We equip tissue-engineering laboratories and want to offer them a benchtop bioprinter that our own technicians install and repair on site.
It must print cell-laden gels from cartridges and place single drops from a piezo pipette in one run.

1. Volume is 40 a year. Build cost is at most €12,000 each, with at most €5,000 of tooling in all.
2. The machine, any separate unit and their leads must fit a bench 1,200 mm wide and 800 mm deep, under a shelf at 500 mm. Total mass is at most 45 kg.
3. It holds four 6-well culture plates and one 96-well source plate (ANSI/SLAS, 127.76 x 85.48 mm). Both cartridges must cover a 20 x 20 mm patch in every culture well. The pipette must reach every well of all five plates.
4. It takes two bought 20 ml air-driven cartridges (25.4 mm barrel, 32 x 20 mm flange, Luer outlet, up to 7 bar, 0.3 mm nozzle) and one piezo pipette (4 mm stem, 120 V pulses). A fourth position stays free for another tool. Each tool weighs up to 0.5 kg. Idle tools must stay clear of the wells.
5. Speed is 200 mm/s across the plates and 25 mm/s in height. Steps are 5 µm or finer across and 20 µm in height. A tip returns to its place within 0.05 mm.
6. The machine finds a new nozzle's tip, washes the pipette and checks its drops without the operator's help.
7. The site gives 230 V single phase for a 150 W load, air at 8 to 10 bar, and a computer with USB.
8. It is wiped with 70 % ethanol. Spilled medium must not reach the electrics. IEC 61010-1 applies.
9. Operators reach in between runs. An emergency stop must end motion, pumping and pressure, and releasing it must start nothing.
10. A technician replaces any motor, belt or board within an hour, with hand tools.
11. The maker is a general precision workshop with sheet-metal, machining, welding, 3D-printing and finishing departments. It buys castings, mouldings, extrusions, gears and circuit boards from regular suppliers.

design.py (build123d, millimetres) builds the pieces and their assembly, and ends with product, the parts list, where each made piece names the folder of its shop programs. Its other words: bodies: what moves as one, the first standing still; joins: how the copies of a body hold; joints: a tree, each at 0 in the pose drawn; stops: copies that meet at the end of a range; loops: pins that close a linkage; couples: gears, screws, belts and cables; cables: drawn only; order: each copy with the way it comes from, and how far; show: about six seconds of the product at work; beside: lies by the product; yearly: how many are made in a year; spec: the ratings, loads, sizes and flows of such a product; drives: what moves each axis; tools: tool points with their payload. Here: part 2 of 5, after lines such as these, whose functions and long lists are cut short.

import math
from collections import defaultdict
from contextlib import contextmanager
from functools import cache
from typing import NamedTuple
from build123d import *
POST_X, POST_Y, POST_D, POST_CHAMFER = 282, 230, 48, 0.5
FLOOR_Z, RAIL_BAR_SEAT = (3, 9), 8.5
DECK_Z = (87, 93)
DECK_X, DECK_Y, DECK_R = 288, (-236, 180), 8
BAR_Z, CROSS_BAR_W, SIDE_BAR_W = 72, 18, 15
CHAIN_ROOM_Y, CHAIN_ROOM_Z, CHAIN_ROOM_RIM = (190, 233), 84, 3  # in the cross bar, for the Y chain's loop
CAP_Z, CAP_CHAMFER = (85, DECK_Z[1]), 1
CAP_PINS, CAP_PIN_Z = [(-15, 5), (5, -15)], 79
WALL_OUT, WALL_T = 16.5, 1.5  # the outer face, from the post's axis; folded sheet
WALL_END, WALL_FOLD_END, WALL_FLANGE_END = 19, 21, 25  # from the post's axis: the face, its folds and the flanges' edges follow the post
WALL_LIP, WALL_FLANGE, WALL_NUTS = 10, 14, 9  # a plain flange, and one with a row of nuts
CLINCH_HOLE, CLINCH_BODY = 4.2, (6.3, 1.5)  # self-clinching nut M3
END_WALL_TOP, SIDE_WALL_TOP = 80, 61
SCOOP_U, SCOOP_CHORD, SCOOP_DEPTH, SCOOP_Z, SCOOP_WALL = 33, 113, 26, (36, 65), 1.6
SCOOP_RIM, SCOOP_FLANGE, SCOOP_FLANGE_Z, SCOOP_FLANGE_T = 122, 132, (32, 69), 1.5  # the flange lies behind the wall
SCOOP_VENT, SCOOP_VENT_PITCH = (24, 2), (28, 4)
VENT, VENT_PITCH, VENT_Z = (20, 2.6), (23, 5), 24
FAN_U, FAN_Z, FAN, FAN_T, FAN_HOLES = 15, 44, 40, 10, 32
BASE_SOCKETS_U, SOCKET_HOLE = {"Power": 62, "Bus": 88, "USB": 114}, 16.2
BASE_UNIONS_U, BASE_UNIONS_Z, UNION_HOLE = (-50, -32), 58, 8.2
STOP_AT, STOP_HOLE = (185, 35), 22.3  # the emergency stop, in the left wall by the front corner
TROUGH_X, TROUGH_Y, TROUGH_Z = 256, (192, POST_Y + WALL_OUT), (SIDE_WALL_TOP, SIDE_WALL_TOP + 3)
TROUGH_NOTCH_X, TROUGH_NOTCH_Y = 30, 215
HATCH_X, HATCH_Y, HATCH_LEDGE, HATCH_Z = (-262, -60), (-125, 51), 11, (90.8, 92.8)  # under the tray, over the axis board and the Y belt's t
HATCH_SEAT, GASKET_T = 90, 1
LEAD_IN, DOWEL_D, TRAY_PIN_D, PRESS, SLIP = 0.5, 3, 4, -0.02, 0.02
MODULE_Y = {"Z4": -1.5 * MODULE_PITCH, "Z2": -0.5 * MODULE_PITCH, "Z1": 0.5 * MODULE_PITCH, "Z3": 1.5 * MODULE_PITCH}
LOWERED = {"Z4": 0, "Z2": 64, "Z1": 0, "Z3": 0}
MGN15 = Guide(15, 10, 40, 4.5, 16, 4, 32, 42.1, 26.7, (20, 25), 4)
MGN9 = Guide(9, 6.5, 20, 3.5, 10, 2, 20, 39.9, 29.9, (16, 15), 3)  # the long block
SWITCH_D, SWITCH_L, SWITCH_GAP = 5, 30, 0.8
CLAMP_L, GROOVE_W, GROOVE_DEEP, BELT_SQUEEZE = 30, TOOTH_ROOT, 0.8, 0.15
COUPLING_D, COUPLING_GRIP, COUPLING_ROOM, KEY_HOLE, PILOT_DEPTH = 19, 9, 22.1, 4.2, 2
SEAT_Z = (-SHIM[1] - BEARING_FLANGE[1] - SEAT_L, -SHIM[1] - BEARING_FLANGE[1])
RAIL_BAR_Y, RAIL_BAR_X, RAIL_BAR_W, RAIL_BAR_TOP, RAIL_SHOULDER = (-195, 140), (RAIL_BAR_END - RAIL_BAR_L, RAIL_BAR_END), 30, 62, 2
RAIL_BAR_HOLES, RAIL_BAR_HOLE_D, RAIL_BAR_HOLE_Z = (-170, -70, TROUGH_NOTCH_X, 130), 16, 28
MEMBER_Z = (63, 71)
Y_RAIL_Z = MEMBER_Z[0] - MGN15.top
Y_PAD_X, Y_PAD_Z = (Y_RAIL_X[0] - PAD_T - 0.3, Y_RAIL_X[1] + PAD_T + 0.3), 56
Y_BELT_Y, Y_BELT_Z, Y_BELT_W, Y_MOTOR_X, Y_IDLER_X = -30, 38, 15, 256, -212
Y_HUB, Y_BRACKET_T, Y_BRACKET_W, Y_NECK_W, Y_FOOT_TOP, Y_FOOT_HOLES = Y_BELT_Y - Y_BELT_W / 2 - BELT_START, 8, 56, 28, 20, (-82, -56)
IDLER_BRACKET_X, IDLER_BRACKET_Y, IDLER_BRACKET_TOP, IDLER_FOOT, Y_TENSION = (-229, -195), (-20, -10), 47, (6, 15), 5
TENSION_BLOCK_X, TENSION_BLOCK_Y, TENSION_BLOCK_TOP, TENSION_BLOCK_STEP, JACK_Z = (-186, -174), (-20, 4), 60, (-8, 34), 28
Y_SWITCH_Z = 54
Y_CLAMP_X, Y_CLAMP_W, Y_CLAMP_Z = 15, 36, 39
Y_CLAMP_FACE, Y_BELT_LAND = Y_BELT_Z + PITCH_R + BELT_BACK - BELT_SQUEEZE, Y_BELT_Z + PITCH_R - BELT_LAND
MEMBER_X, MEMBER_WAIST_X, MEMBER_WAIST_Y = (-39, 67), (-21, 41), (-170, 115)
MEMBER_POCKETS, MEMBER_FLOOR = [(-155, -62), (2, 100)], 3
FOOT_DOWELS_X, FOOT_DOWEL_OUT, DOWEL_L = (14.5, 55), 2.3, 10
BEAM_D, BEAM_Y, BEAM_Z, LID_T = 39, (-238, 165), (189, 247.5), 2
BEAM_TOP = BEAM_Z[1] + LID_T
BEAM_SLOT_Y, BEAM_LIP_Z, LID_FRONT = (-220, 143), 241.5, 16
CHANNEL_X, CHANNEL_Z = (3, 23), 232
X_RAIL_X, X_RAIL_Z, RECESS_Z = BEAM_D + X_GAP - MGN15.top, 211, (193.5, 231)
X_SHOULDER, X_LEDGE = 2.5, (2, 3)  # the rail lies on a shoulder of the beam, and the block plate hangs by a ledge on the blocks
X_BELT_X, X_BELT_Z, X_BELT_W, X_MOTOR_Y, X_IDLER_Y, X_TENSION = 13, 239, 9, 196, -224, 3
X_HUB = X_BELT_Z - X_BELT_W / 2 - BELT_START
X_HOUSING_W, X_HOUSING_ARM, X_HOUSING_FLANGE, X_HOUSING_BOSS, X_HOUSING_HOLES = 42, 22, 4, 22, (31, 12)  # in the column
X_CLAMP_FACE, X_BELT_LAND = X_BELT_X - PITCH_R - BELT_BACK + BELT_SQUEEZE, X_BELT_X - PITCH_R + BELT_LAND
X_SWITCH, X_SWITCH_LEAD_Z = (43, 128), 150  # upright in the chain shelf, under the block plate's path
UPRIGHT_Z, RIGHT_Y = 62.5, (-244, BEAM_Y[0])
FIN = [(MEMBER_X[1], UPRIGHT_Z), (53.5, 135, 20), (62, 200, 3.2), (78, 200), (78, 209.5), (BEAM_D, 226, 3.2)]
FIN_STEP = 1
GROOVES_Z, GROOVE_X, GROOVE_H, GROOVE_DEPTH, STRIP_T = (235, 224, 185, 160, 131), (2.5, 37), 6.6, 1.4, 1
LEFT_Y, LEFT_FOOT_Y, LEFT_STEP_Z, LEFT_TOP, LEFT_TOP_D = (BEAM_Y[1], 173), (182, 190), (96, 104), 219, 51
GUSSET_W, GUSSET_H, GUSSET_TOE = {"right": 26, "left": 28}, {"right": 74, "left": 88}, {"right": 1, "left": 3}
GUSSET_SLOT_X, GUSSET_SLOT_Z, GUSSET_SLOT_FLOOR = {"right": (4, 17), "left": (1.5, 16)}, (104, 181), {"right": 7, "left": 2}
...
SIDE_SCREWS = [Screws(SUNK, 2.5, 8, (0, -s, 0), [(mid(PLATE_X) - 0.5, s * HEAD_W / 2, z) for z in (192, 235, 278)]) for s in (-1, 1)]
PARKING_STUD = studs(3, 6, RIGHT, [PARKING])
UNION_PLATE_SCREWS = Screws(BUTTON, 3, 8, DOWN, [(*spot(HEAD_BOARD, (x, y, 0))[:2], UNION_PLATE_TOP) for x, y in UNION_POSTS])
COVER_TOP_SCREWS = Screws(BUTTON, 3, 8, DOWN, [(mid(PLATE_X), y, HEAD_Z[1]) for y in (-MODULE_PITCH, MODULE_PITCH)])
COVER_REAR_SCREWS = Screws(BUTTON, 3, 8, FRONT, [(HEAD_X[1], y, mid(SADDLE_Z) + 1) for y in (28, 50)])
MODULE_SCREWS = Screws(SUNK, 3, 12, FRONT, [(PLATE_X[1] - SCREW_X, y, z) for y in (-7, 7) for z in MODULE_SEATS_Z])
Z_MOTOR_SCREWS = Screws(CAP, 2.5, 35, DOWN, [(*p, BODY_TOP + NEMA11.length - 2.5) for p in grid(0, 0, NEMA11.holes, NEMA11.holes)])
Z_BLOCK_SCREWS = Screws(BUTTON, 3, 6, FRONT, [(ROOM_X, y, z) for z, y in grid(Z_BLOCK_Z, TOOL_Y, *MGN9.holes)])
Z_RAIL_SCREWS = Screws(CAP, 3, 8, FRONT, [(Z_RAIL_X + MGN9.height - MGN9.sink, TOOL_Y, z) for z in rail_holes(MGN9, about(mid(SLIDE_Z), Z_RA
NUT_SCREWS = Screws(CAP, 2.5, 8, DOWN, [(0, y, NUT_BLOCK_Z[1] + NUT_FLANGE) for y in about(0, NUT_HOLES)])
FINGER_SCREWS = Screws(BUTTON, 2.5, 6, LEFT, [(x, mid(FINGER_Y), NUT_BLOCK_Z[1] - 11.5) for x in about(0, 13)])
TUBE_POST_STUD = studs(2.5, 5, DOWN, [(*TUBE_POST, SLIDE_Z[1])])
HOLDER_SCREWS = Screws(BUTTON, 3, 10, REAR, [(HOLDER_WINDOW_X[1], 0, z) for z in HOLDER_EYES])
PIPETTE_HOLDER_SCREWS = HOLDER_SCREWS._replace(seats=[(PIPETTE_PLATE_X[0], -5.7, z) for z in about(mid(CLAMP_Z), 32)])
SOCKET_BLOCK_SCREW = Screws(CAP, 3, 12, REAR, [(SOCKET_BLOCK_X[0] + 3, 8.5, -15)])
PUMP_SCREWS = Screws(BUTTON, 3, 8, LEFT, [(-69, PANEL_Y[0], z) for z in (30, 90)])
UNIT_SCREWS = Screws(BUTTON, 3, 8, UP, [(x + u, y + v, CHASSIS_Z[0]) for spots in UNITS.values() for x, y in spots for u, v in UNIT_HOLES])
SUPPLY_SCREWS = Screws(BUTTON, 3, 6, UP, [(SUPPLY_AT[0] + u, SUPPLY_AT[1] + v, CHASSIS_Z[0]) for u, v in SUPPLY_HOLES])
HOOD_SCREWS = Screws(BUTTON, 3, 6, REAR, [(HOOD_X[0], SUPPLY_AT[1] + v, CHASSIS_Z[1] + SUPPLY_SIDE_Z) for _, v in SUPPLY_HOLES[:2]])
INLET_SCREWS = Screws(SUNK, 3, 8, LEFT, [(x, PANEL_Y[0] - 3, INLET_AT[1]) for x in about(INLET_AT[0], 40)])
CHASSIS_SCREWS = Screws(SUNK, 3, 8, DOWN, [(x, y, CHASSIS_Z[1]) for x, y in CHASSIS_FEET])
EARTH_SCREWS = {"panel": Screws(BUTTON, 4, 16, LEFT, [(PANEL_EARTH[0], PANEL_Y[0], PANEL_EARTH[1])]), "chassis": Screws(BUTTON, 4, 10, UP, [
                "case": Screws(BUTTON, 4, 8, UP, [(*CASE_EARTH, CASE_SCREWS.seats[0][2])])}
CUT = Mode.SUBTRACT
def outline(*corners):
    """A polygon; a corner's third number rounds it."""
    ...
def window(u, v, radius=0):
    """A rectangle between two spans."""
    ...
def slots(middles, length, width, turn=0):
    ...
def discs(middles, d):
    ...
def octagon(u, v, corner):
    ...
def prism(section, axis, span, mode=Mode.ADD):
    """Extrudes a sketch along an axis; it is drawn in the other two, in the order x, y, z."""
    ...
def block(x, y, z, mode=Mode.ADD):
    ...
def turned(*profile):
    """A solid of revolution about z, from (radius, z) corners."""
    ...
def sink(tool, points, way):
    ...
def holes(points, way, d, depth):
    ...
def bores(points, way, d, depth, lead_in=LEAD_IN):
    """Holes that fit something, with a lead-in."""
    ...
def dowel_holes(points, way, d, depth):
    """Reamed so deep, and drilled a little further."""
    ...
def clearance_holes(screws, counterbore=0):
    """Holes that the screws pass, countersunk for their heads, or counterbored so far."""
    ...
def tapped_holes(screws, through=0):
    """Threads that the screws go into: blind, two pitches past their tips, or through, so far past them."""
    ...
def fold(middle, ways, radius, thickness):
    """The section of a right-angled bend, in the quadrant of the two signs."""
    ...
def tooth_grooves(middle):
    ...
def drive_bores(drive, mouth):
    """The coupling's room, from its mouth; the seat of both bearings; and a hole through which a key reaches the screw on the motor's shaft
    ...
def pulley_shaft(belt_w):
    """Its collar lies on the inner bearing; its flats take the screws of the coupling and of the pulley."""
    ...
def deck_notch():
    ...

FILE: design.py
def make_post_cap():
    with BuildPart() as cap:
        prism(discs([(0, 0)], POST_D), "z", CAP_Z)
        chamfer(cap.edges().sort_by(Axis.Z)[-1], CAP_CHAMFER)
        prism(deck_notch(), "z", CAP_Z, CUT)
        dowel_holes([(x, y, CAP_Z[0]) for x, y in CAP_PINS], UP, DOWEL_D + PRESS, 4.5)
    return cap.part


def wall_blank(post, top, flanges, *screws):
    """A channel along x with its outer face on y = 0. Its lower and upper flange are mitred to the posts, and pierced for the screws' nuts."""
    t, low, knees = WALL_T, FLOOR_Z[1], grown((FLOOR_Z[1], top), -2 * WALL_T)
    face, folds, edge = (about(0, 2 * (post - end)) for end in (WALL_END, WALL_FOLD_END, WALL_FLANGE_END))
    with BuildPart() as wall:
        prism(window(folds, knees) + window(face, grown(knees, -t)), "y", (0, t))
        for way, knee, width, span in zip((-1, 1), knees, flanges, ((low, low + t), (top - t, top))):
            prism(fold((2 * t, knee), (-1, way), t, t), "x", folds)
            prism(outline((folds[0], 2 * t), (folds[1], 2 * t), (edge[1], width), (edge[0], width)), "z", span)
        for row in screws:
            holes(row.seats, row.way, CLINCH_HOLE, row.length)
    return wall.part


def make_front_wall():
    with BuildPart() as wall:
        add(wall_blank(POST_Y, END_WALL_TOP, (WALL_FLANGE, WALL_LIP), FRONT_WALL_SCREWS))
        prism(window(about(SCOOP_U, SCOOP_RIM + 0.6), grown(SCOOP_Z, SCOOP_WALL + 0.3), 1.5), "y", (0, WALL_T), CUT)
        prism(slots(pattern((SCOOP_U, VENT_Z), VENT_PITCH, 4, 3), *VENT), "y", (0, WALL_T), CUT)
    return wall.part


def make_rear_wall():
    with BuildPart() as wall:
        add(wall_blank(POST_Y, END_WALL_TOP, (WALL_LIP, WALL_LIP)))
        prism(slots(pattern((FAN_U, FAN_Z), (0, 6), 1, 5), 24, 4.4), "y", (0, WALL_T), CUT)
        clearance_holes(FAN_SCREWS)
        clearance_holes(REAR_WALL_SCREWS)
        prism(discs([(u, FAN_Z) for u in BASE_SOCKETS_U.values()], SOCKET_HOLE), "y", (0, WALL_T), CUT)
        prism(discs([(u, BASE_UNIONS_Z) for u in BASE_UNIONS_U], UNION_HOLE), "y", (0, WALL_T), CUT)
    return wall.part


def make_right_wall():
    return wall_blank(POST_X, SIDE_WALL_TOP, (WALL_FLANGE, WALL_FLANGE), SIDE_WALL_SCREWS)


def make_left_wall():
    with BuildPart() as wall:
        add(wall_blank(POST_X, SIDE_WALL_TOP, (WALL_FLANGE, WALL_FLANGE), SIDE_WALL_SCREWS, TROUGH_SCREWS))
        prism(discs([STOP_AT], STOP_HOLE), "y", (0, WALL_T), CUT)  # IEC 60947-5-1 mounting hole
    return wall.part


def make_grip_scoop():
    radius = (SCOOP_CHORD ** 2 / 4 + SCOOP_DEPTH ** 2) / (2 * SCOOP_DEPTH)
    middle = [(0, SCOOP_DEPTH - radius)]
    with BuildPart() as scoop:
        prism(discs(middle, 2 * (radius + SCOOP_WALL)), "z", grown(SCOOP_Z, SCOOP_WALL))
        split(bisect_by=Plane.XZ.offset(-WALL_T), keep=Keep.BOTTOM)
        prism(window(about(0, SCOOP_RIM), grown(SCOOP_Z, SCOOP_WALL), 1.2), "y", (0, WALL_T))  # lines the wall's window
        prism(window(about(0, SCOOP_FLANGE), SCOOP_FLANGE_Z, 3), "y", (WALL_T, WALL_T + SCOOP_FLANGE_T))
        prism(discs(middle, 2 * radius), "z", SCOOP_Z, CUT)
        prism(slots(pattern((0, mid(SCOOP_Z) + 4), SCOOP_VENT_PITCH, 2, 5), *SCOOP_VENT), "y", (5, 2 * SCOOP_DEPTH), CUT)
    return scoop.part


def make_cross_bar():
    with BuildPart() as bar:
        prism(window(about(0, CROSS_BAR_W), about(0, -2 * DECK_Y[0]), DECK_R), "z", (BAR_Z, DECK_Z[1]))
        block(about(0, CROSS_BAR_W), (DECK_Y[0], DECK_Y[1] + 0.3), DECK_Z, CUT)
        prism(window((CHAIN_ROOM_RIM - CROSS_BAR_W / 2, CROSS_BAR_W), CHAIN_ROOM_Y, DECK_R - CHAIN_ROOM_RIM), "z", (CHAIN_ROOM_Z, DECK_Z[1]), CUT)
        clearance_holes(CORNER_SCREW.at(POSTS[0]).at(CROSS_BARS[1]))
        clearance_holes(LOW_CORNER_SCREW.at(POSTS[3]).at(CROSS_BARS[1]))
        tapped_holes(DECK_SCREWS)
    return bar.part


def make_side_bar():
    with BuildPart() as bar:
        prism(window(about(0, SIDE_BAR_W), (BAR_Z, DECK_Z[0])), "x", about(0, 2 * (DECK_X - CROSS_BAR_W) - 1))
        tapped_holes(SIDE_BAR_SCREWS)
    return bar.part


def hatch_opening():
    return window(grown(HATCH_X, -HATCH_LEDGE), grown(HATCH_Y, -HATCH_LEDGE), 8)


def make_deck():
    with BuildPart() as deck:
        prism(outline((-DECK_X, DECK_Y[0], DECK_R), (DECK_X, DECK_Y[0], DECK_R), (DECK_X, DECK_Y[1]), (-DECK_X, DECK_Y[1])), "z", DECK_Z)
        for screws in (CORNER_SCREW.at(*POSTS[:2]), SIDE_BAR_SCREWS.at(*SIDE_BARS), DECK_SCREWS.at(*CROSS_BARS), CATCH_SCREWS, STAND_SCREWS):
            clearance_holes(screws)
        for screws in (SERVICE_SCREWS, WASH_SCREWS, STROBE_SCREWS):
            tapped_holes(screws, through=3)
        dowel_holes([(x, y, DECK_Z[1]) for x, y in TRAY_PINS], DOWN, TRAY_PIN_D + PRESS, DECK_Z[1] - DECK_Z[0])
        prism(window(grown(HATCH_X, 0.5), grown(HATCH_Y, 0.5), 6.5), "z", (HATCH_SEAT, DECK_Z[1]), CUT)
        prism(hatch_opening(), "z", DECK_Z, CUT)
        tapped_holes(HATCH_SCREWS, through=1)
        prism(discs(DECK_HOLES, 7), "z", DECK_Z, CUT)
    return deck.part


def make_deck_hatch():
    with BuildPart() as hatch:
        prism(window(HATCH_X, HATCH_Y, 6), "z", HATCH_Z)
        clearance_holes(HATCH_SCREWS)
    return hatch.part


def make_hatch_gasket():
    with BuildPart() as gasket:
        prism(window(HATCH_X, HATCH_Y, 6) - hatch_opening(), "z", (HATCH_SEAT, HATCH_SEAT + GASKET_T))
        holes(HATCH_SCREWS.seats, DOWN, CLEARANCE[3], HATCH_SCREWS.length)
    return gasket.part


def make_chain_trough():
    with BuildPart() as trough:
        prism(window(about(0, 2 * TROUGH_X), TROUGH_Y, 2), "z", TROUGH_Z)
        prism(window(about(TROUGH_NOTCH_X, 30), (TROUGH_Y[0] - 10, TROUGH_NOTCH_Y), 5), "z", TROUGH_Z, CUT)
        clearance_holes(TROUGH_SCREWS.at(LEFT_WALL))
        tapped_holes(Y_CHAIN_FIXED_SCREWS, through=1)
    return trough.part


def make_plain_rail_bar():
    """Without a shoulder: its rail finds its line from the other one."""
    with BuildPart() as bar:
        block(RAIL_BAR_X, about(0, RAIL_BAR_W), (RAIL_BAR_SEAT, RAIL_BAR_TOP))
        block(Y_PAD_X, about(0, RAIL_BAR_W), (Y_RAIL_Z, RAIL_BAR_TOP), CUT)
        prism(discs([(x, RAIL_BAR_HOLE_Z) for x in RAIL_BAR_HOLES], RAIL_BAR_HOLE_D), "y", about(0, RAIL_BAR_W), CUT)
        tapped_holes(RAIL_BAR_SCREWS)
        tapped_holes(Y_RAIL_SCREWS)
        tapped_holes(WALL_STUDS)
    return bar.part


def make_rail_bar():
    """Its shoulder is the datum of the Y axis."""
    with BuildPart() as bar:
        add(make_plain_rail_bar())
        block(grown(Y_PAD_X, -16), (MGN15.width / 2, RAIL_BAR_W / 2), (Y_RAIL_Z, Y_RAIL_Z + RAIL_SHOULDER))
    return bar.part


def make_y_motor_bracket():
    """A tapped wall for the motor, a neck for the coupling and the bearings, and a foot toward the rear."""
    (x0, x1), (n0, n1), low, top = about(Y_MOTOR_X, Y_BRACKET_W), about(Y_MOTOR_X, Y_NECK_W), FLOOR_Z[1], Y_BELT_Z + Y_NECK_W / 2
    with BuildPart() as bracket:
        prism(window((x0, x1), (low, Y_BELT_Z + Y_BRACKET_W / 2)), "y", (Y_MOTOR_FACE, Y_MOTOR_FACE + Y_BRACKET_T))
        prism(outline((n0, low), (x1, low), (x1, Y_FOOT_TOP), (n1, Y_FOOT_TOP, 5.2), (n1, top, 2), (n0, top, 2)), "y", (Y_MOTOR_FACE + Y_BRACKET_T, Y_HUB + SEAT_Z[1]))
        bores([(Y_MOTOR_X, Y_MOTOR_FACE, Y_BELT_Z)], LEFT, NEMA23.pilot + 0.1, PILOT_DEPTH)
        drive_bores(Y_DRIVE, Y_MOTOR_FACE + PILOT_DEPTH - Y_HUB)
        tapped_holes(Y_MOTOR_SCREWS)
        clearance_holes(Y_BRACKET_SCREWS)
    return bracket.part


def make_y_shaft():
    return pulley_shaft(Y_BELT_W)


def make_idler_bracket():
    with BuildPart() as bracket:
        block(IDLER_BRACKET_X, IDLER_BRACKET_Y, (FLOOR_Z[1], IDLER_BRACKET_TOP))
        block(IDLER_BRACKET_X, (IDLER_BRACKET_Y[1], IDLER_FOOT[0]), (FLOOR_Z[1], IDLER_FOOT[1]))
        prism(slots([seat[:2] for seat in IDLER_BRACKET_SCREWS.seats], CLEARANCE[4] + Y_TENSION, CLEARANCE[4]), "z", (FLOOR_Z[1], IDLER_FOOT[1]), CUT)  # to tension the belt
        tapped_holes(Y_IDLER_SCREW, through=6)
    return bracket.part

def make_tension_block():
    """Carries the jack screw of the idler bracket, and the Y home switch beside the belt clamp's path."""
    (y0, y1), (step_y, step_z) = TENSION_BLOCK_Y, TENSION_BLOCK_STEP
    with BuildPart() as tension:
        prism(outline((y0, FLOOR_Z[1]), (y1, FLOOR_Z[1]), (y1, TENSION_BLOCK_TOP), (step_y, TENSION_BLOCK_TOP), (step_y, step_z, 5.2), (y0, step_z)), "x", TENSION_BLOCK_X)
        tapped_holes(TENSION_BLOCK_SCREWS)
        tapped_holes(JACK_SCREW, through=1)
        prism(discs([(mid(TENSION_BLOCK_X), Y_SWITCH_Z)], SWITCH_D), "y", TENSION_BLOCK_Y, CUT)  # M5 x 0.5
    return tension.part


# ---- Bridge
def make_cross_member():
    (x0, x1), (w0, w1), (v0, v1) = MEMBER_X, MEMBER_WAIST_X, MEMBER_WAIST_Y
    with BuildPart() as member:
        prism(outline((x0, RIGHT_Y[1], 2), (x1, RIGHT_Y[1]), (x1, v0, 6), (w1, v0, 10), (w1, v1, 10), (x1, v1, 6), (x1, LEFT_FOOT_Y[0]),
                      (x0, LEFT_FOOT_Y[0], 2), (x0, v1, 6), (w0, v1, 10), (w0, v0, 10), (x0, v0, 6)), "z", MEMBER_Z)
        for span in MEMBER_POCKETS:
            prism(window(grown(MEMBER_WAIST_X, -14), span, 10), "z", (MEMBER_Z[0] + MEMBER_FLOOR, MEMBER_Z[1]), CUT)
        clearance_holes(Y_BLOCK_SCREWS, counterbore=4)
        clearance_holes(Y_CLAMP_SCREWS, counterbore=4)
        tapped_holes(RIGHT_FOOT_SCREWS)
        tapped_holes(LEFT_FOOT_SCREWS)
        for side, way in (("right", LEFT), ("left", RIGHT)):
            dowel_holes(FOOT_DOWELS[side], way, DOWEL_D + PRESS, DOWEL_L - FOOT_DOWEL_OUT + 0.5)
    return member.part


def make_y_belt_clamp():
    with BuildPart() as clamp:
        prism(window(about(Y_CLAMP_X, CLAMP_L), about(Y_BELT_Y, Y_CLAMP_W), 1), "z", (Y_CLAMP_FACE, MEMBER_Z[0]))
        clearance_holes(Y_CLAMP_SCREWS)
    return clamp.part


def make_y_clamp_plate():
    with BuildPart() as plate:
        prism(window(about(Y_CLAMP_X, CLAMP_L), about(Y_BELT_Y, Y_CLAMP_W), 1), "z", (Y_CLAMP_Z, Y_CLAMP_FACE))
        block(about(Y_CLAMP_X, CLAMP_L), about(Y_BELT_Y, Y_BELT_W + 4), (Y_BELT_LAND, Y_CLAMP_FACE), CUT)
        prism(slots([(x, Y_BELT_Y) for x in tooth_grooves(Y_CLAMP_X)], Y_BELT_W + 2, GROOVE_W, 90), "z", (Y_BELT_LAND - GROOVE_DEEP, Y_BELT_LAND), CUT)
        tapped_holes(Y_CLAMP_SCREWS, through=2)
    return plate.part


def make_right_upright():
    with BuildPart() as upright:
        prism(outline((0, UPRIGHT_Z), *FIN, (BEAM_D, BEAM_TOP), (0, BEAM_TOP)), "y", RIGHT_Y)
        prism(window((BEAM_D, 3 * BEAM_D), (UPRIGHT_Z, BEAM_TOP)), "y", (RIGHT_Y[0], RIGHT_Y[0] + FIN_STEP), CUT)
        prism(slots([(mid(GROOVE_X), z) for z in GROOVES_Z], GROOVE_X[1] - GROOVE_X[0], GROOVE_H), "y", (RIGHT_Y[0], RIGHT_Y[0] + GROOVE_DEPTH), CUT)
        for screws in (RIGHT_FOOT_SCREWS, RIGHT_BEAM_SCREWS, GUSSET_SCREWS["right"]):
            clearance_holes(screws, counterbore=4)
        dowel_holes([(BEAM_DOWEL[0], BEAM_Y[0], BEAM_DOWEL[1])], RIGHT, DOWEL_D + SLIP, 3.3)
        dowel_holes(FOOT_DOWELS["right"], RIGHT, DOWEL_D + SLIP, FOOT_DOWEL_OUT + 0.2)
    return upright.part


def make_groove_strip():
    with BuildPart() as strip:
        prism(slots([(0, 0)], GROOVE_X[1] - GROOVE_X[0] - 0.3, GROOVE_H - 0.3), "z", (0, STRIP_T))
    return strip.part


def make_left_upright():
    with BuildPart() as upright:
        prism(outline((0, UPRIGHT_Z), (MEMBER_X[1], UPRIGHT_Z), (MEMBER_X[1], LEFT_STEP_Z[1]), (LEFT_TOP_D, LEFT_TOP), (0, LEFT_TOP)), "y", (LEFT_Y[0], LEFT_FOOT_Y[1]))
        block((0, MEMBER_X[1]), (LEFT_Y[1], LEFT_FOOT_Y[1]), (LEFT_STEP_Z[1], LEFT_TOP), CUT)
        block((0, MEMBER_X[1]), (LEFT_Y[0], LEFT_FOOT_Y[0]), (UPRIGHT_Z, LEFT_STEP_Z[0]), CUT)  # steps out round the deck's edge
        clearance_holes(LEFT_FOOT_SCREWS, counterbore=4)
        clearance_holes(LEFT_BEAM_SCREWS)
        clearance_holes(GUSSET_SCREWS["left"])
        tapped_holes(MOTOR_PLATE_SCREWS)
        tapped_holes(GUSSET_TOE_SCREW, through=3)
        tapped_holes(COLUMN_STAY_STUD, through=3)
        prism(discs([(X_SWITCH[0], X_SWITCH_LEAD_Z)], 7), "y", LEFT_Y, CUT)  # for the home switch's lead
        dowel_holes([(BEAM_DOWEL[0], BEAM_Y[1], BEAM_DOWEL[1])], LEFT, DOWEL_D + SLIP, 3.3)
        dowel_holes(FOOT_DOWELS["left"], LEFT, DOWEL_D + SLIP, FOOT_DOWEL_OUT + 0.2)
    return upright.part


def gusset(side):
    back, way = (BEAM_Y[0], 1) if side == "right" else (BEAM_Y[1], -1)
    top, toe, reach = BEAM_Z[0], BEAM_Z[0] - GUSSET_H[side], back + way * GUSSET_W[side]
    with BuildPart() as wedge:
        prism(outline((back, toe), (back + way * GUSSET_TOE[side], toe), (reach, top - 1), (reach, top), (back, top)), "x", (0, BEAM_D))
        prism(window(GUSSET_SLOT_X[side], GUSSET_SLOT_Z, GUSSET_SLOT_R[side]), "y", sorted((back + way * GUSSET_SLOT_FLOOR[side], reach)), CUT)
        clearance_holes(GUSSET_TOP_SCREW[side])
        tapped_holes(GUSSET_SCREWS[side])
    return wedge.part


def make_right_gusset():
    return gusset("right")


def make_left_gusset():
    with BuildPart() as wedge:
        add(gusset("left"))
        clearance_holes(GUSSET_TOE_SCREW)
    return wedge.part


def make_beam():
    with BuildPart() as beam:
        block((0, BEAM_D), BEAM_Y, BEAM_Z)
        block((X_RAIL_X + X_SHOULDER, BEAM_D), BEAM_Y, RECESS_Z, CUT)
        block((X_RAIL_X, BEAM_D), BEAM_Y, (X_RAIL_Z - MGN15.width / 2, RECESS_Z[1]), CUT)  # leaves the shoulder, the datum of the X axis
        prism(window(CHANNEL_X, (BEAM_Y[0] + 3, BEAM_Y[1] + 10), 5.2), "z", (CHANNEL_Z, BEAM_Z[1]), CUT)
        block((0, CHANNEL_X[0]), BEAM_SLOT_Y, (BEAM_LIP_Z, BEAM_Z[1]), CUT)
        for screws in (RIGHT_BEAM_SCREWS, LEFT_BEAM_SCREWS, *GUSSET_TOP_SCREW.values(), X_RAIL_SCREWS, X_IDLER_SCREW, LID_SCREWS, SHELF_SCREWS):
            tapped_holes(screws)
        for y, way in zip(BEAM_Y, (LEFT, RIGHT)):
            dowel_holes([(BEAM_DOWEL[0], y, BEAM_DOWEL[1])], way, DOWEL_D + PRESS, 7.5)
    return beam.part


def make_beam_cover():
    (y0, y1), (s0, s1) = BEAM_Y, BEAM_SLOT_Y
    with BuildPart() as cover:
        prism(outline((0, y0), (BEAM_D, y0), (BEAM_D, y1), (0, y1), (0, s1), (LID_FRONT, s1, 1.5), (LID_FRONT, s0, 1.5), (0, s0)), "z", (BEAM_Z[1], BEAM_TOP))
        clearance_holes(LID_SCREWS)
    return cover.part


def make_x_motor_plate():
    (x0, x1), end = MOTOR_PLATE_X, MOTOR_PLATE_END
    with BuildPart() as plate:
        prism(outline((0.3, LEFT_Y[0]), (x1, LEFT_Y[0]), (x1, end, 3), (x0 + 6, end), (x0, end - 6), (x0, LEFT_Y[1] + 4), (0.3, LEFT_Y[1] - 4, 5.2)), "z", MOTOR_PLATE_Z)
        prism(slots([(X_BELT_X, X_MOTOR_Y)], X_HOUSING_BOSS + 0.2 + X_TENSION, X_HOUSING_BOSS + 0.2, 90), "z", MOTOR_PLATE_Z, CUT)
        prism(slots([seat[:2] for seat in X_HOUSING_SCREWS.seats], 3.4 + X_TENSION, 3.4, 90), "z", MOTOR_PLATE_Z, CUT)  # to tension the belt
        clearance_holes(MOTOR_PLATE_SCREWS)
        tapped_holes(COLUMN_STUDS, through=2)
    return plate.part


def make_x_bearing_housing():
    """Hangs under the motor plate; its corners are cut away above the flange, for the motor's screws."""
    with BuildPart() as housing:
        prism(octagon(about(X_BELT_X, X_HOUSING_W), about(X_MOTOR_Y, X_HOUSING_W), 3), "z", (X_MOTOR_FACE, MOTOR_PLATE_Z[0]))
        for x, y in grid(X_BELT_X, X_MOTOR_Y, 2 * X_HOUSING_ARM, 2 * X_HOUSING_ARM):
            prism(window(about(x, X_HOUSING_ARM), about(y, X_HOUSING_ARM), 6.2), "z", (X_MOTOR_FACE + X_HOUSING_FLANGE, MOTOR_PLATE_Z[0]), CUT)
        prism(discs([(X_BELT_X, X_MOTOR_Y)], X_HOUSING_BOSS), "z", (MOTOR_PLATE_Z[0], X_HUB + SEAT_Z[1]))
        drive_bores(X_DRIVE, X_MOTOR_FACE - X_HUB)  # the room's mouth takes the pilot of the NEMA 17 motor
        clearance_holes(X_MOTOR_SCREWS)
        tapped_holes(X_HOUSING_SCREWS)
    return housing.part


def make_x_shaft():
    return pulley_shaft(X_BELT_W)


def column_section(inset):
    front, rear, left, right = COLUMN_NOSE + inset, COLUMN_REAR - inset, COLUMN_LEFT - inset, LEFT_Y[0] + 0.2 + inset
    return outline((front, right, 14 - inset), (rear, right), (rear, left, 8 - inset), (-7 + 0.6 * inset, left, 8 - inset), (front, 190 - 0.3 * inset, 20 - inset))


def column_bevel(size):
    low = COLUMN_Z[0]
    return outline((COLUMN_NOSE, low), (COLUMN_NOSE + size, low), (COLUMN_NOSE, low + size))


def make_column_cover():
    (low, top), across = COLUMN_Z, (LEFT_Y[0], COLUMN_LEFT)
    with BuildPart() as hollow:
        prism(column_section(COLUMN_WALL), "z", (low, top - COLUMN_SLOPE - COLUMN_WALL))
        prism(column_bevel(COLUMN_BEVEL + 1.5 * COLUMN_WALL), "y", across, CUT)
    with BuildPart() as cover:
        prism(column_section(0), "z", COLUMN_Z)
        prism(column_bevel(COLUMN_BEVEL), "y", across, CUT)
        add(hollow.part, mode=CUT)
        block((-2, COLUMN_REAR - COLUMN_WALL), (LEFT_Y[0] + COLUMN_WALL + 0.2, COLUMN_LEFT - 6), (top - COLUMN_SLOPE - COLUMN_WALL, top - COLUMN_WALL), CUT)
        block((-0.3, COLUMN_REAR), (LEFT_Y[0], LEFT_Y[1] + 0.3), (low, top - COLUMN_WALL), CUT)  # open toward the upright
        block((-0.3, COLUMN_REAR), (LEFT_Y[0], LEFT_FOOT_Y[1] + 0.5), (low, LEFT_STEP_Z[1] + 0.5), CUT)  # over the upright's step
        prism(outline((COLUMN_NOSE, top - COLUMN_SLOPE), (-2, top), (COLUMN_NOSE, top)), "y", about(Y_CHAIN_Y, Y_CHAIN_W + 2), CUT)  # the chain rolls off over this slope
        prism(discs([seat[:2] for seat in COLUMN_STUDS.seats], 7), "z", (MOTOR_PLATE_Z[1] + COLUMN_STANDOFF, top))
        prism(discs([COLUMN_STAY], 9), "y", (LEFT_Y[1] + COLUMN_STAY_L, COLUMN_LEFT))
        clearance_holes(Y_CHAIN_END_SCREWS)
        clearance_holes(COLUMN_STAY_SCREW)
        prism(window(about(COLUMN_HOLE[0], 18), about(COLUMN_HOLE[1], 12), 3), "z", (top - COLUMN_WALL, top), CUT)
    return cover.part


def make_chain_shelf():
    t, tangent, ends = SHELF_Z[1] - SHELF_Z[0], SHELF_X[1] - 4, grown(BEAM_Y, -0.5)
    with BuildPart() as shelf:
        prism(outline((SHELF_X[0], SHELF_Y[0], 2), (BEAM_D + 1, SHELF_Y[0], 1.5), (BEAM_D + 1, ends[0]), (tangent, ends[0]), (tangent, ends[1]),
                      (BEAM_D + 1, ends[1]), (BEAM_D + 1, SHELF_Y[1], 1.5), (SHELF_X[0], SHELF_Y[1], 2)), "z", SHELF_Z)
        prism(fold((tangent, SHELF_Z[1] + t), (1, -1), t, t), "y", ends)
        block((SHELF_X[1] - t, SHELF_X[1]), ends, (SHELF_Z[1] + t, SHELF_TOP))
        clearance_holes(SHELF_SCREWS)
        clearance_holes(X_CHAIN_FIXED_SCREWS)
        prism(discs([X_SWITCH], SWITCH_D), "z", SHELF_Z, CUT)  # M5 x 0.5
    return shelf.part


# ---- Head
def make_carriage_plate():
    with BuildPart() as plate:
        block(PLATE_X, about(0, 2 * PLATE_HALF), (HEAD_Z[0], HEAD_Z[1] - COVER_T))
        for y in MODULE_Y.values():
            prism(window(about(y, 14), LEAD_WINDOW_Z, 4), "x", PLATE_X, CUT)
        prism(discs([(y, Z_SWITCH_Z) for y in MODULE_Y.values()], SWITCH_D), "x", PLATE_X, CUT)  # M5 x 0.5
        dowel_holes([(PLATE_X[0], y, z) for y in MODULE_Y.values() for z in MODULE_SEATS_Z], REAR, DOWEL_D + PRESS, PLATE_X[1] - PLATE_X[0])
        clearance_holes(MODULE_SCREWS.at(*MODULES.values()))
        clearance_holes(SADDLE_SCREWS)
        for screws in (*SIDE_SCREWS, COVER_TOP_SCREWS, PARKING_STUD):
            tapped_holes(screws)
    return plate.part


def make_saddle():
    rear, tab = BLOCK_PLATE_X[1] + 0.5, HEAD_X[1] - COVER_T
    with BuildPart() as saddle:
        prism(outline((PLATE_X[1], -SADDLE_HALF), (rear, -SADDLE_HALF, 3), (rear, SADDLE_TAB_Y, 6), (tab, SADDLE_TAB_Y, 2), (tab, SADDLE_HALF, 2), (PLATE_X[1], SADDLE_HALF)), "z", SADDLE_Z)
        clearance_holes(BLOCK_PLATE_SCREWS)
        clearance_holes(X_CLAMP_SCREWS)
        tapped_holes(SADDLE_SCREWS)
        tapped_holes(COVER_REAR_SCREWS)
        tapped_holes(X_CHAIN_END_SCREWS, through=3)
        tapped_holes(board_studs("head", HEAD_BOARD, 30), through=4)
    return saddle.part


def make_block_plate():
    ledge = X_RAIL_Z + MGN15.block_w / 2
    with BuildPart() as plate:
        block(BLOCK_PLATE_X, BLOCK_PLATE_Y, (BLOCK_PLATE_Z, SADDLE_Z[0]))
        block((BLOCK_PLATE_X[0] - X_LEDGE[0], BLOCK_PLATE_X[0]), BLOCK_PLATE_Y, (ledge, ledge + X_LEDGE[1]))
        clearance_holes(X_BLOCK_SCREWS, counterbore=2)
        tapped_holes(BLOCK_PLATE_SCREWS)
    return plate.part


def make_x_belt_clamp():
    with BuildPart() as clamp:
        block((X_CLAMP_FACE, X_CLAMP_REAR), about(X_CLAMP_Y, CLAMP_L), (X_CLAMP_Z - 1, SADDLE_Z[0]))
        block((X_CLAMP_FACE, X_BELT_LAND), about(X_CLAMP_Y, CLAMP_L), (X_CLAMP_Z - 1, X_CLAMP_STEP), CUT)
        prism(slots([(y, X_BELT_Z) for y in tooth_grooves(X_CLAMP_Y)], X_BELT_W + 1.2, GROOVE_W, 90), "x", (X_BELT_LAND, X_BELT_LAND + GROOVE_DEEP), CUT)
        tapped_holes(X_CLAMP_SCREWS)
        tapped_holes(X_CLAMP_PLATE_SCREWS, through=4)
    return clamp.part


def make_x_clamp_plate():
    with BuildPart() as plate:
        prism(window(about(X_CLAMP_Y, CLAMP_L), (X_CLAMP_Z, SADDLE_Z[0] - 0.1), 1), "x", (X_CLAMP_FACE - X_CLAMP_PLATE, X_CLAMP_FACE))
        clearance_holes(X_CLAMP_PLATE_SCREWS)
    return plate.part


def side_plate(side):
    with BuildPart() as plate:
        prism(window((HEAD_X[0], PLATE_X[1]), (HEAD_Z[0], SIDE_TOP), 0.5), "y", sorted((side * PLATE_HALF, side * HEAD_W / 2)))
        clearance_holes(SIDE_SCREWS[side > 0])
    return plate.part


def make_right_side_plate():
    return side_plate(-1)


def make_left_side_plate():
    with BuildPart() as plate:
        add(side_plate(1))
        holes([PARKING], RIGHT, CLEARANCE[3], SIDE_T)
    return plate.part


def make_head_cover():
    t, (x0, x1), half, top = COVER_T, HEAD_X, HEAD_W / 2, HEAD_Z[1]
    flat_x, flat_y, knee = grown(HEAD_X, -2 * t), about(0, HEAD_W - 4 * t), top - 2 * t
    cheek = outline((flat_x[0], knee), (flat_x[0], knee - 1), (x0, knee - 1), (x0, SIDE_TOP + 0.5), (PLATE_X[1] + 0.5, SIDE_TOP + 0.5), (PLATE_X[1] + 0.5, COVER_SKIRT),
                    (x1, COVER_SKIRT), (x1, knee - 1), (flat_x[1], knee - 1), (flat_x[1], knee))
    with BuildPart() as cover:
        block(flat_x, flat_y, (top - t, top))
        for way, y in zip((-1, 1), flat_y):
            prism(fold((y, knee), (way, 1), t, t), "x", flat_x)
            prism(cheek, "y", sorted((way * half, way * (half - t))))
        for way, x, low in zip((-1, 1), flat_x, (COVER_BROW, COVER_SKIRT)):
            prism(fold((x, knee), (way, 1), t, t), "y", flat_y)
            block(sorted((x + way * t, x + 2 * way * t)), flat_y, (low, knee))
        prism(window(COVER_CHAIN_X, (COVER_SKIRT - 5, COVER_CHAIN_TOP), 2), "y", (-half, -half + t), CUT)
        prism(slots([(COVER_VENT_X, mid(COVER_VENT_Z))], COVER_VENT_Z[1] - COVER_VENT_Z[0], 3.5, 90), "y", (-half, half), CUT)
        prism(slots([(COVER_SLOT_X, y) for y in COVER_SLOTS_Y], 30, 5, 90), "z", (top - t, top), CUT)
        prism(discs(list(TUBE_HOLES.values()), TUBE_HOLE_D), "z", (top - t, top), CUT)  # the cover lifts off over the unions
        clearance_holes(COVER_TOP_SCREWS)
        clearance_holes(COVER_REAR_SCREWS)
    return cover.part


def make_union_plate():
    span = (UNION_PLATE_TOP - UNION_PLATE_T, UNION_PLATE_TOP)
    with BuildPart() as plate:
        prism(window(UNION_PLATE_X, about(0, 2 * UNION_PLATE_HALF), 4), "z", span)
        for name, at in TUBE_HOLES.items():
            prism(discs([at], PIEZO_HOLE if name == "piezo" else UNION_HOLE), "z", span, CUT)
        clearance_holes(UNION_PLATE_SCREWS)
    return plate.part


def make_z_body():
    with BuildPart() as body:
        block(BODY_X, about(0, 2 * BODY_HALF), (HEAD_Z[0], BODY_TOP))
        block((BODY_X[0] - Z_SHOULDER, BODY_X[0]), (TOOL_Y + MGN9.block_w / 2, BODY_HALF), about(Z_BLOCK_Z, Z_SHOULDER_L))
        prism(window(about(0, 2 * ROOM_HALF), ROOM_Z, 4.5), "x", (ROOM_X, BODY_X[1]), CUT)
        prism(slots([(mid(FINGER_Y), mid(FINGER_SLOT_Z))], FINGER_SLOT_Z[1] - FINGER_SLOT_Z[0], 3.8, 90), "x", (BODY_X[0], ROOM_X), CUT)
        bores([(0, 0, BODY_TOP)], DOWN, NEMA11.pilot + 0.1, 2)
        holes([(0, 0, BODY_TOP)], DOWN, LEAD_D + 2, BODY_TOP - HEAD_Z[0])
        bores([(0, 0, HEAD_Z[0])], UP, Z_BEARING[1] - 0.01, Z_BEARING[2])  # N7 seat of a 624 bearing
        dowel_holes([(BODY_X[1], 0, z) for z in MODULE_SEATS_Z], FRONT, DOWEL_D + SLIP, 4.5)
        for drop in set(LOWERED.values()):  # a key reaches the finger's screws, slide up or down
            holes([(x, -BODY_HALF, z - drop) for x, _, z in FINGER_SCREWS.seats], LEFT, 6.2, BODY_HALF - ROOM_HALF)
        clearance_holes(Z_BLOCK_SCREWS)
        tapped_holes(MODULE_SCREWS)
        tapped_holes(Z_MOTOR_SCREWS)
    return body.part


def make_z_slide():
    channel = about(TOOL_Y, 2 * (SLIDE_HALF - SLIDE_WALL))
    with BuildPart() as slide:
        block(SLIDE_X, about(TOOL_Y, 2 * SLIDE_HALF), SLIDE_Z)
        block((SLIDE_X[1] - Z_SHOULDER, SLIDE_X[1]), (TOOL_Y, TOOL_Y + SLIDE_HALF), SLIDE_Z, CUT)  # clear of the body's shoulder
        block((Z_RAIL_X + Z_SHOULDER, SLIDE_X[1]), channel, SLIDE_Z, CUT)
        block((Z_RAIL_X, SLIDE_X[1]), (channel[0], TOOL_Y + MGN9.width / 2), SLIDE_Z, CUT)  # leaves the rail's shoulder
        block((SLIDE_X[1], NUT_BLOCK_X), FINGER_Y, (NUT_BLOCK_Z[1] - FINGER_H, NUT_BLOCK_Z[1]))  # the finger that reaches the nut
        tapped_holes(Z_RAIL_SCREWS, through=2)
        for screws in (HOLDER_SCREWS, PIPETTE_HOLDER_SCREWS):  # any slide takes either tool
            tapped_holes(screws.at(TOOL), through=3)
        tapped_holes(TUBE_POST_STUD)
        clearance_holes(FINGER_SCREWS, counterbore=2)
        holes([(SLIDE_X[0], y, z) for _, y, z in Z_RAIL_SCREWS.seats[-2:]], REAR, 8, 0.8)
    return slide.part


def make_nut_block():
    with BuildPart() as nut:
        prism(window(about(0, 2 * NUT_BLOCK_X), about(0, 2 * NUT_BLOCK_HALF), 0.5), "z", NUT_BLOCK_Z)
        bores([(0, 0, NUT_BLOCK_Z[1])], DOWN, NUT_BORE, NUT_BLOCK_Z[1] - NUT_BLOCK_Z[0])
        tapped_holes(NUT_SCREWS)
        tapped_holes(FINGER_SCREWS)
    return nut.part

def make_cartridge_holder():
    front, low, half = HOLDER_X[0], -HOLDER_H, HOLDER_HALF
    with BuildPart() as holder:
        prism(window(HOLDER_X, (-half, half)) + discs([(0, 0)], RING_D), "z", (low, 0))
        fillet([e for e in holder.edges().filter_by(Axis.Z) if abs(abs(e.center().Y) - half) < 0.01 and abs(e.center().X) < RING_D / 2], 6.5)
        for end in HOLDER_X:
            prism(outline((math.copysign(RING_D / 2, end), low), (end, low), (end, low + HOLDER_BEVEL)), "y", about(0, RING_D), CUT)
        prism(outline((-half, 0), (half, 0), (half, LIP_H, LIP_R), (-half, LIP_H, LIP_R)), "x", (front, front + LIP_T))
        prism((discs([(0, 0)], RING_D) - discs([(0, 0)], CHEEK_BORE)) & window(about(0, CHEEK_W), (0, RING_D)), "z", (0, LIP_H))  # a turned cartridge stands on this cheek
        bores([(0, 0, 0)], DOWN, BARREL_D + 0.2, HOLDER_H)
        prism(window(HOLDER_WINDOW_X, grown((low, 0), -HOLDER_RING_H), 3.2), "y", about(0, RING_D), CUT)
        holes([(front, 0, z) for z in HOLDER_EYES], REAR, HOLDER_EYE_D, -front)
        holes([(front, 0, z) for z in (KNOB_Z, LIP_SCREW_Z)], REAR, 3, -front)  # M3
        clearance_holes(HOLDER_SCREWS)
    return holder.part


def make_pipette_holder():
    """A plate with a rib, from which the clamp stands out; the socket block lies in the corner of plate and rib."""
    (face, back), (low, top), (angle, deep), r = PIPETTE_PLATE_X, CLAMP_Z, RING_LEAD_IN, (PIPETTE_D + 0.1) / 2
    with BuildPart() as holder:
        block(PIPETTE_PLATE_X, PIPETTE_PLATE_Y, (-HOLDER_H, PIPETTE_PLATE_STEP))
        block(PIPETTE_PLATE_X, SOCKET_BLOCK_Y, (PIPETTE_PLATE_STEP, SOCKET_BLOCK_Z[1]))
        block((CLAMP_PEAK, face), RIB_Y, (-HOLDER_H, PIPETTE_PLATE_STEP))
        prism(outline((back, top), (face, top), (face, CLAMP_ROOT_Z[1], 2.2), (CLAMP_PEAK, top), (CLAMP_PEAK, top - 2, 2.2), (CLAMP_FRONT, CLAMP_ROOT_Z[1] + 2), (CLAMP_FRONT, CLAMP_SEAT),
                      (PIPETTE_D, CLAMP_SEAT, 2.2), (CLAMP_PEAK, low + 2, 2.2), (CLAMP_PEAK, low), (face, CLAMP_ROOT_Z[0], 2.2), (face, low), (back, low)), "y", CLAMP_Y)
        sink(turned((0, 0), (r + deep * math.tan(math.radians(angle)), 0), (r, deep), (r, top - CLAMP_SEAT), (0, top - CLAMP_SEAT)), [(0, 0, CLAMP_SEAT)], UP)
        holes([(0, CLAMP_Y[0], TOMMY_Z)], LEFT, 3, -CLAMP_Y[0])  # M3
        clearance_holes(PIPETTE_HOLDER_SCREWS)
        tapped_holes(SOCKET_BLOCK_SCREW, through=2)
    return holder.part


def make_socket_block():
    top, deep = SOCKET_BLOCK_Z[1], SOCKET_BLOCK_Z[1] - mid(SOLDER_ROOM_Z)
    with BuildPart() as socket:
        prism(window(SOCKET_BLOCK_Y, SOCKET_BLOCK_Z), "x", SOCKET_BLOCK_X)
        prism(window(grown(SOCKET_BLOCK_Y, -1), SOLDER_ROOM_Z, 1.7), "x", (SOLDER_ROOM_X, SOCKET_BLOCK_X[1]), CUT)  # the holder's plate closes it
        holes([(*COAX_AT, top)], DOWN, COAX_THREAD, deep)  # M4 x 0.5
        holes([(*SUPPLY_LEAD_AT, top)], DOWN, COAX_D + 0.1, deep)
        clearance_holes(SOCKET_BLOCK_SCREW, counterbore=3)
    return socket.part


# ---- On the deck
def make_tray():
    reach_x, reach_y = (PLATE_L + STOP_T) / 2 + NEST_PLAY, (PLATE_W + STOP_T) / 2 + NEST_PLAY
    with BuildPart() as tray:
        prism(octagon(TRAY_X, TRAY_Y, TRAY_CORNER), "z", (DECK_Z[1], TRAY_TOP))
        prism(window((TRAY_X[0] - 10, TRAY_NOTCH_X), TRAY_NOTCH_Y, 5.2), "z", (DECK_Z[1], TRAY_TOP), CUT)
        ends = [(x, y) for x in (TRAY_ROWS[0] - reach_x, mid(TRAY_ROWS), TRAY_ROWS[1] + reach_x) for y in TRAY_COLUMNS]
        sides = [(x, y) for x in TRAY_ROWS for y in (TRAY_COLUMNS[0] - reach_y, TRAY_COLUMNS[1] + reach_y)]
        prism(slots(ends, 14, STOP_T, 90), "z", (TRAY_TOP, TRAY_TOP + STOP_H))
        prism(slots(sides, 32, STOP_T), "z", (TRAY_TOP, TRAY_TOP + STOP_H))
        prism(slots([(x, mid(TRAY_COLUMNS)) for x in TRAY_ROWS], 32, MIDDLE_STOP_T), "z", (TRAY_TOP, TRAY_TOP + STOP_H))  # between the plates
        for x in TRAY_ROWS:
            for y in TRAY_COLUMNS:
                prism(window(about(x, PLATE_L - 14), about(y, PLATE_W - 14), 10), "z", (TRAY_TOP - TRAY_POCKET, TRAY_TOP), CUT)
        bores([(*TRAY_PINS[0], DECK_Z[1])], UP, TRAY_PIN_D + 0.1, TRAY_TOP - DECK_Z[1])
        along = math.degrees(math.atan2(TRAY_PINS[1][1] - TRAY_PINS[0][1], TRAY_PINS[1][0] - TRAY_PINS[0][0]))
        prism(slots(TRAY_PINS[1:], TRAY_PIN_D + 1.5, TRAY_PIN_D + 0.1, along), "z", (DECK_Z[1], TRAY_TOP), CUT)  # takes up the error of the pins' distance
        clearance_holes(HANDLE_SCREWS)
        sink(turned((0, 0), (DIMPLE_D / 2, 0), (DIMPLE_D / 2, 1), (0, 1 + 0.3 * DIMPLE_D)), [(TRAY_NOTCH_X, mid(CATCH_Y), PLUNGER_Z)], REAR)  # for the catch's ball
    return tray.part


def make_tray_catch():
    with BuildPart() as catch:
        prism(window(CATCH_X, CATCH_Y, 1), "z", (DECK_Z[1], CATCH_TOP))
        tapped_holes(CATCH_SCREWS)
        dowel_holes([(CATCH_X[1], mid(CATCH_Y), PLUNGER_Z)], FRONT, PLUNGER_D + PRESS, 4.5)
    return catch.part


def make_plate_stand():
    nest = [about(middle, size + 2 * NEST_PLAY) for middle, size in zip(STAND_AT, (PLATE_L, PLATE_W))]
    with BuildPart() as stand:
        for rim, span in ((STAND_RIM - STAND_UNDERCUT, (DECK_Z[1], STAND_FOOT_TOP)), (STAND_RIM, (STAND_FOOT_TOP, STAND_TOP))):
            prism(window(grown(nest[0], rim), grown(nest[1], rim), rim), "z", span)
        prism(window(*nest, NEST_R), "z", (STAND_SEAT, STAND_TOP), CUT)
        prism(window(grown(nest[0], -16), grown(nest[1], -8), 8), "z", (DECK_Z[1] + STAND_FLOOR, STAND_SEAT), CUT)
        tapped_holes(STAND_SCREWS, through=6)
    return stand.part


def make_service_block():
    (x0, x1), (y0, y1), (neck_x, neck_y) = SERVICE_X, SERVICE_Y, SERVICE_NECK
    with BuildPart() as service:
        prism(outline((x0, y0), (SERVICE_LUG_X[0], y0, 5.2), (SERVICE_LUG_X[0], SERVICE_LUG_Y, 2), (SERVICE_LUG_X[1], SERVICE_LUG_Y, 2), (SERVICE_LUG_X[1], y0, 5.2), (x1, y0),
                      (x1, neck_y), (neck_x, neck_y, 5.2), (neck_x, y1), (x0, y1)), "z", (DECK_Z[1], SERVICE_TOP))
        block(SERVICE_X, (SERVICE_LUG_Y, y0), (SERVICE_LUG_TOP, SERVICE_TOP), CUT)
        prism(window(grown(WIPER_X, 0.2), grown(WIPER_Y, 0.2), 3.2), "z", (SERVICE_TOP - WIPER_T + 1, SERVICE_TOP), CUT)
        prism(outline((x0 + 17, -56, 4.2), (x1 - 2.5, -56, 4.2), (x1 - 2.5, -20, 4.2), (neck_x - 2.5, -20, 4.2), (neck_x - 2.5, y1 - 6, 4.2), (x0 + 8, y1 - 6, 4.2),
                      (x0 + 8, neck_y, 4.2), (x0 + 17, neck_y, 4.2)), "z", (DECK_Z[1], SENSOR_ROOM_TOP), CUT)  # for the sensors' leads
        clearance_holes(SERVICE_SCREWS, counterbore=3)
        tapped_holes(SERVICE_PLATE_SCREWS)
        for at, turn in SENSORS.items():  # a slot keys each head
            prism(slots([at], 2 * SENSOR_W + 0.2, SENSOR_W + 0.1, turn + 90), "z", (SENSOR_SEAT, SERVICE_TOP), CUT)
        prism(discs(list(SENSORS), CLEARANCE[3]), "z", (SENSOR_ROOM_TOP, SENSOR_SEAT), CUT)
    return service.part


def make_service_plate():
    with BuildPart() as plate:
        prism(window(SERVICE_PLATE_X, SERVICE_PLATE_Y, 3), "z", (SERVICE_TOP, SERVICE_TOP + SERVICE_PLATE_T))
        clearance_holes(SERVICE_PLATE_SCREWS)
    return plate.part


def make_nozzle_wiper():
    with BuildPart() as wiper:
        prism(window(WIPER_X, WIPER_Y, 3), "z", (SERVICE_TOP - WIPER_T + 1, SERVICE_TOP + 1))
    return wiper.part


def make_wash_block():
    with BuildPart() as wash:
        prism(window(WASH_X, WASH_Y, 2), "z", (DECK_Z[1], WASH_TOP))
        wells = [(WASH_WELL_X, y, WASH_TOP) for y in WASH_WELLS]
        holes(wells, DOWN, *WASH_WELL)
        holes(wells, DOWN, 3, WASH_TOP - DECK_Z[1])  # M3, for the hose barbs
        prism(slots([(WASH_WELL_X, mid(WASH_WELLS))], WASH_WELLS[1] - WASH_WELLS[0], SPILL_W, 90), "z", (WASH_TOP - SPILL_DEPTH, WASH_TOP), CUT)  # the wash well spills into the drain
        clearance_holes(WASH_SCREWS, counterbore=5)
    return wash.part


def make_strobe_housing():
    with BuildPart() as housing:
        prism(window(STROBE_X, STROBE_Y, 4), "z", (DECK_Z[1], STROBE_TOP))
        for span in ((LIGHT_WALL_Y[1], STROBE_WALL_Y[0]), (STROBE_WALL_Y[1], STROBE_Y[1] - 8)):  # a blind cup of 10 ml for the drops, and the camera's dry room
            prism(window(grown(STROBE_X, -8), span, 5.2), "z", (CAMERA_AT[2], STROBE_TOP), CUT)
        prism(window(*(about(middle, size) for middle, size in zip(LIGHT_AT, LIGHT_ROOM)), 5.2), "z", (LIGHT_AT[2], STROBE_TOP), CUT)
        for span in (grown(LIGHT_WALL_Y, 1), STROBE_WALL_Y):  # the diffuser and the window close these
            block(about(mid(STROBE_X), STROBE_NOTCH[0]), span, (STROBE_NOTCH[1], STROBE_TOP), CUT)
        holes([(x, y, DECK_Z[1]) for x, y in STROBE_HOLES], UP, 7.5, STAND_FLOOR)
        clearance_holes(STROBE_SCREWS)
        tapped_holes(CAMERA_SCREWS.at(Pos(*CAMERA_AT)), through=1)
        tapped_holes(LIGHT_SCREWS.at(Pos(*LIGHT_AT)), through=1)
    return housing.part


def make_strobe_lid():
    span = (STROBE_TOP, STROBE_TOP + STROBE_LID_T)
    with BuildPart() as lid:
        prism(window(STROBE_X, STROBE_Y, 4), "z", span)
        prism(slots([STROBE_SLOT], STROBE_SLOT_L, 8, 90), "z", span, CUT)  # the pipette dips in here, between the light and the lens
        clearance_holes(STROBE_SCREWS)
    return lid.part


# ---- Fluid box
def panel_blank(name):
    with BuildPart() as panel:
        prism(window(grown(panel_span(name), -0.2), about(BOX_MID, PANEL_H), 0.5), "y", PANEL_Y)
        clearance_holes(panel_screws(name))
    return panel.part


def make_pump_panel():
    (x0, x1), (z0, z1), (arm_x, arm_z) = PUMP_WINDOW_X, PUMP_WINDOW_Z, PUMP_WINDOW_ARM
    with BuildPart() as panel:
        add(panel_blank("pump"))
        prism(discs([VALVE_AT], 16), "y", PANEL_Y, CUT)
        prism(outline((x0, z0, 2), (x1, z0, 2), (x1, arm_z, 2), (arm_x, arm_z, 2), (arm_x, z1, 2), (x0, z1, 2)), "y", PANEL_Y, CUT)
        clearance_holes(PUMP_SCREWS)
    return panel.part


def make_liquid_panel():
    with BuildPart() as panel:
        add(panel_blank("liquid"))
        prism(discs(LIQUID_PORTS, UNION_HOLE), "y", PANEL_Y, CUT)
        prism(discs(LIQUID_LAMPS, LAMP_HOLE), "y", PANEL_Y, CUT)
    return panel.part


def make_blank_panel():
    with BuildPart() as panel:
        add(panel_blank("blank"))
    return panel.part


def make_air_panel():
    with BuildPart() as panel:
        add(panel_blank("air"))
        for x, d in ((AIR_X, UNION_HOLE), (VENT_X, 5.2), (AIR_LAMP_X, LAMP_HOLE)):
            prism(discs([(x, z) for z in AIR_Z], d), "y", PANEL_Y, CUT)
    return panel.part


def make_piezo_panel():
    with BuildPart() as panel:
        add(panel_blank("piezo"))
        prism(discs([PIEZO_PORT], PIEZO_HOLE), "y", PANEL_Y, CUT)
        prism(discs([PIEZO_LAMP], LAMP_HOLE), "y", PANEL_Y, CUT)
    return panel.part


def make_rear_panel():
    with BuildPart() as panel:
        add(panel_blank("rear"))
        prism(window(about(INLET_AT[0], 27.5), about(INLET_AT[1], 47.5), 1.5), "y", PANEL_Y, CUT)  # IEC 60320 C14 inlet
        prism(discs(BOX_SOCKETS, SOCKET_HOLE), "y", PANEL_Y, CUT)
        prism(discs([AIR_INLET], 12.2), "y", PANEL_Y, CUT)
        prism(discs(WATER_PORTS, UNION_HOLE), "y", PANEL_Y, CUT)
        for middle, rows, length in (((28, 38), 5, 38), ((74, 38), 5, 38), ((28, 95), 4, 38), ((-90, 47), 8, 22)):  # too narrow for a 3 mm pin, and none under a water port
            prism(slots(pattern(middle, (0, 6), 1, rows), length, 2.6), "y", PANEL_Y, CUT)
        holes(INLET_SCREWS.seats, LEFT, CLEARANCE[3], INLET_SCREWS.length)
        clearance_holes(EARTH_SCREWS["panel"])
    return panel.part


def make_chassis():
    (y0, y1), (step_x, step_y) = CHASSIS_Y, CHASSIS_STEP
    with BuildPart() as chassis:
        prism(outline((step_x, y0, 2), (CHASSIS_X, y0, 2), (CHASSIS_X, y1, 2), (-CHASSIS_X, y1, 2), (-CHASSIS_X, step_y, 2), (step_x, step_y, 2)), "z", CHASSIS_Z)
        for screws in (UNIT_SCREWS, SUPPLY_SCREWS, CHASSIS_SCREWS, EARTH_SCREWS["chassis"]):
            clearance_holes(screws)
        tapped_holes(board_studs("fluid", FLUID_BOARD, 8), through=1)
        prism(slots([(HOOD_X[1] + 3.5, 116)], 60, 3, 90) + slots([(-24, HOOD_Y[0] - 4.5)], 52, 3), "z", CHASSIS_Z, CUT)  # a leak drains here, outside the hood
    return chassis.part


def make_mains_hood():
    """With the chassis and the rear panel, an earthed room for all that carries mains."""
    t, low = HOOD_T, CHASSIS_Z[1]
    flat_x, flat_y, knee = grown(HOOD_X, -2 * t), (HOOD_Y[0] + 2 * t, HOOD_Y[1]), HOOD_TOP - 2 * t
    cheek = outline((flat_y[0], knee), (flat_y[0], knee - 1), (HOOD_Y[0], knee - 1), (HOOD_Y[0], low), (HOOD_Y[1], low), (HOOD_Y[1], knee))
    with BuildPart() as hood:
        block(flat_x, flat_y, (HOOD_TOP - t, HOOD_TOP))
        for way, x in zip((-1, 1), flat_x):
            prism(fold((x, knee), (way, 1), t, t), "y", flat_y)
            prism(cheek, "x", sorted((x + way * t, x + 2 * way * t)))
        prism(fold((flat_y[0], knee), (-1, 1), t, t), "x", flat_x)
        block(flat_x, (HOOD_Y[0], HOOD_Y[0] + t), (low, knee))
        holes([(HOOD_X[1], *HOOD_EXIT)], FRONT, GROMMET_D, t)
        clearance_holes(HOOD_SCREWS)
    return hood.part


# ---- Boards
def bare_board(name):
    with BuildPart() as board:
        prism(window(*(about(0, size) for size in BOARD_SIZE[name])), "z", (0, BOARD_T))
        prism(discs(BOARD_HOLES[name], 3.2), "z", (0, BOARD_T), CUT)
    return board.part


def make_axis_board():
    return bare_board("axis")


def make_head_board():
    return bare_board("head")
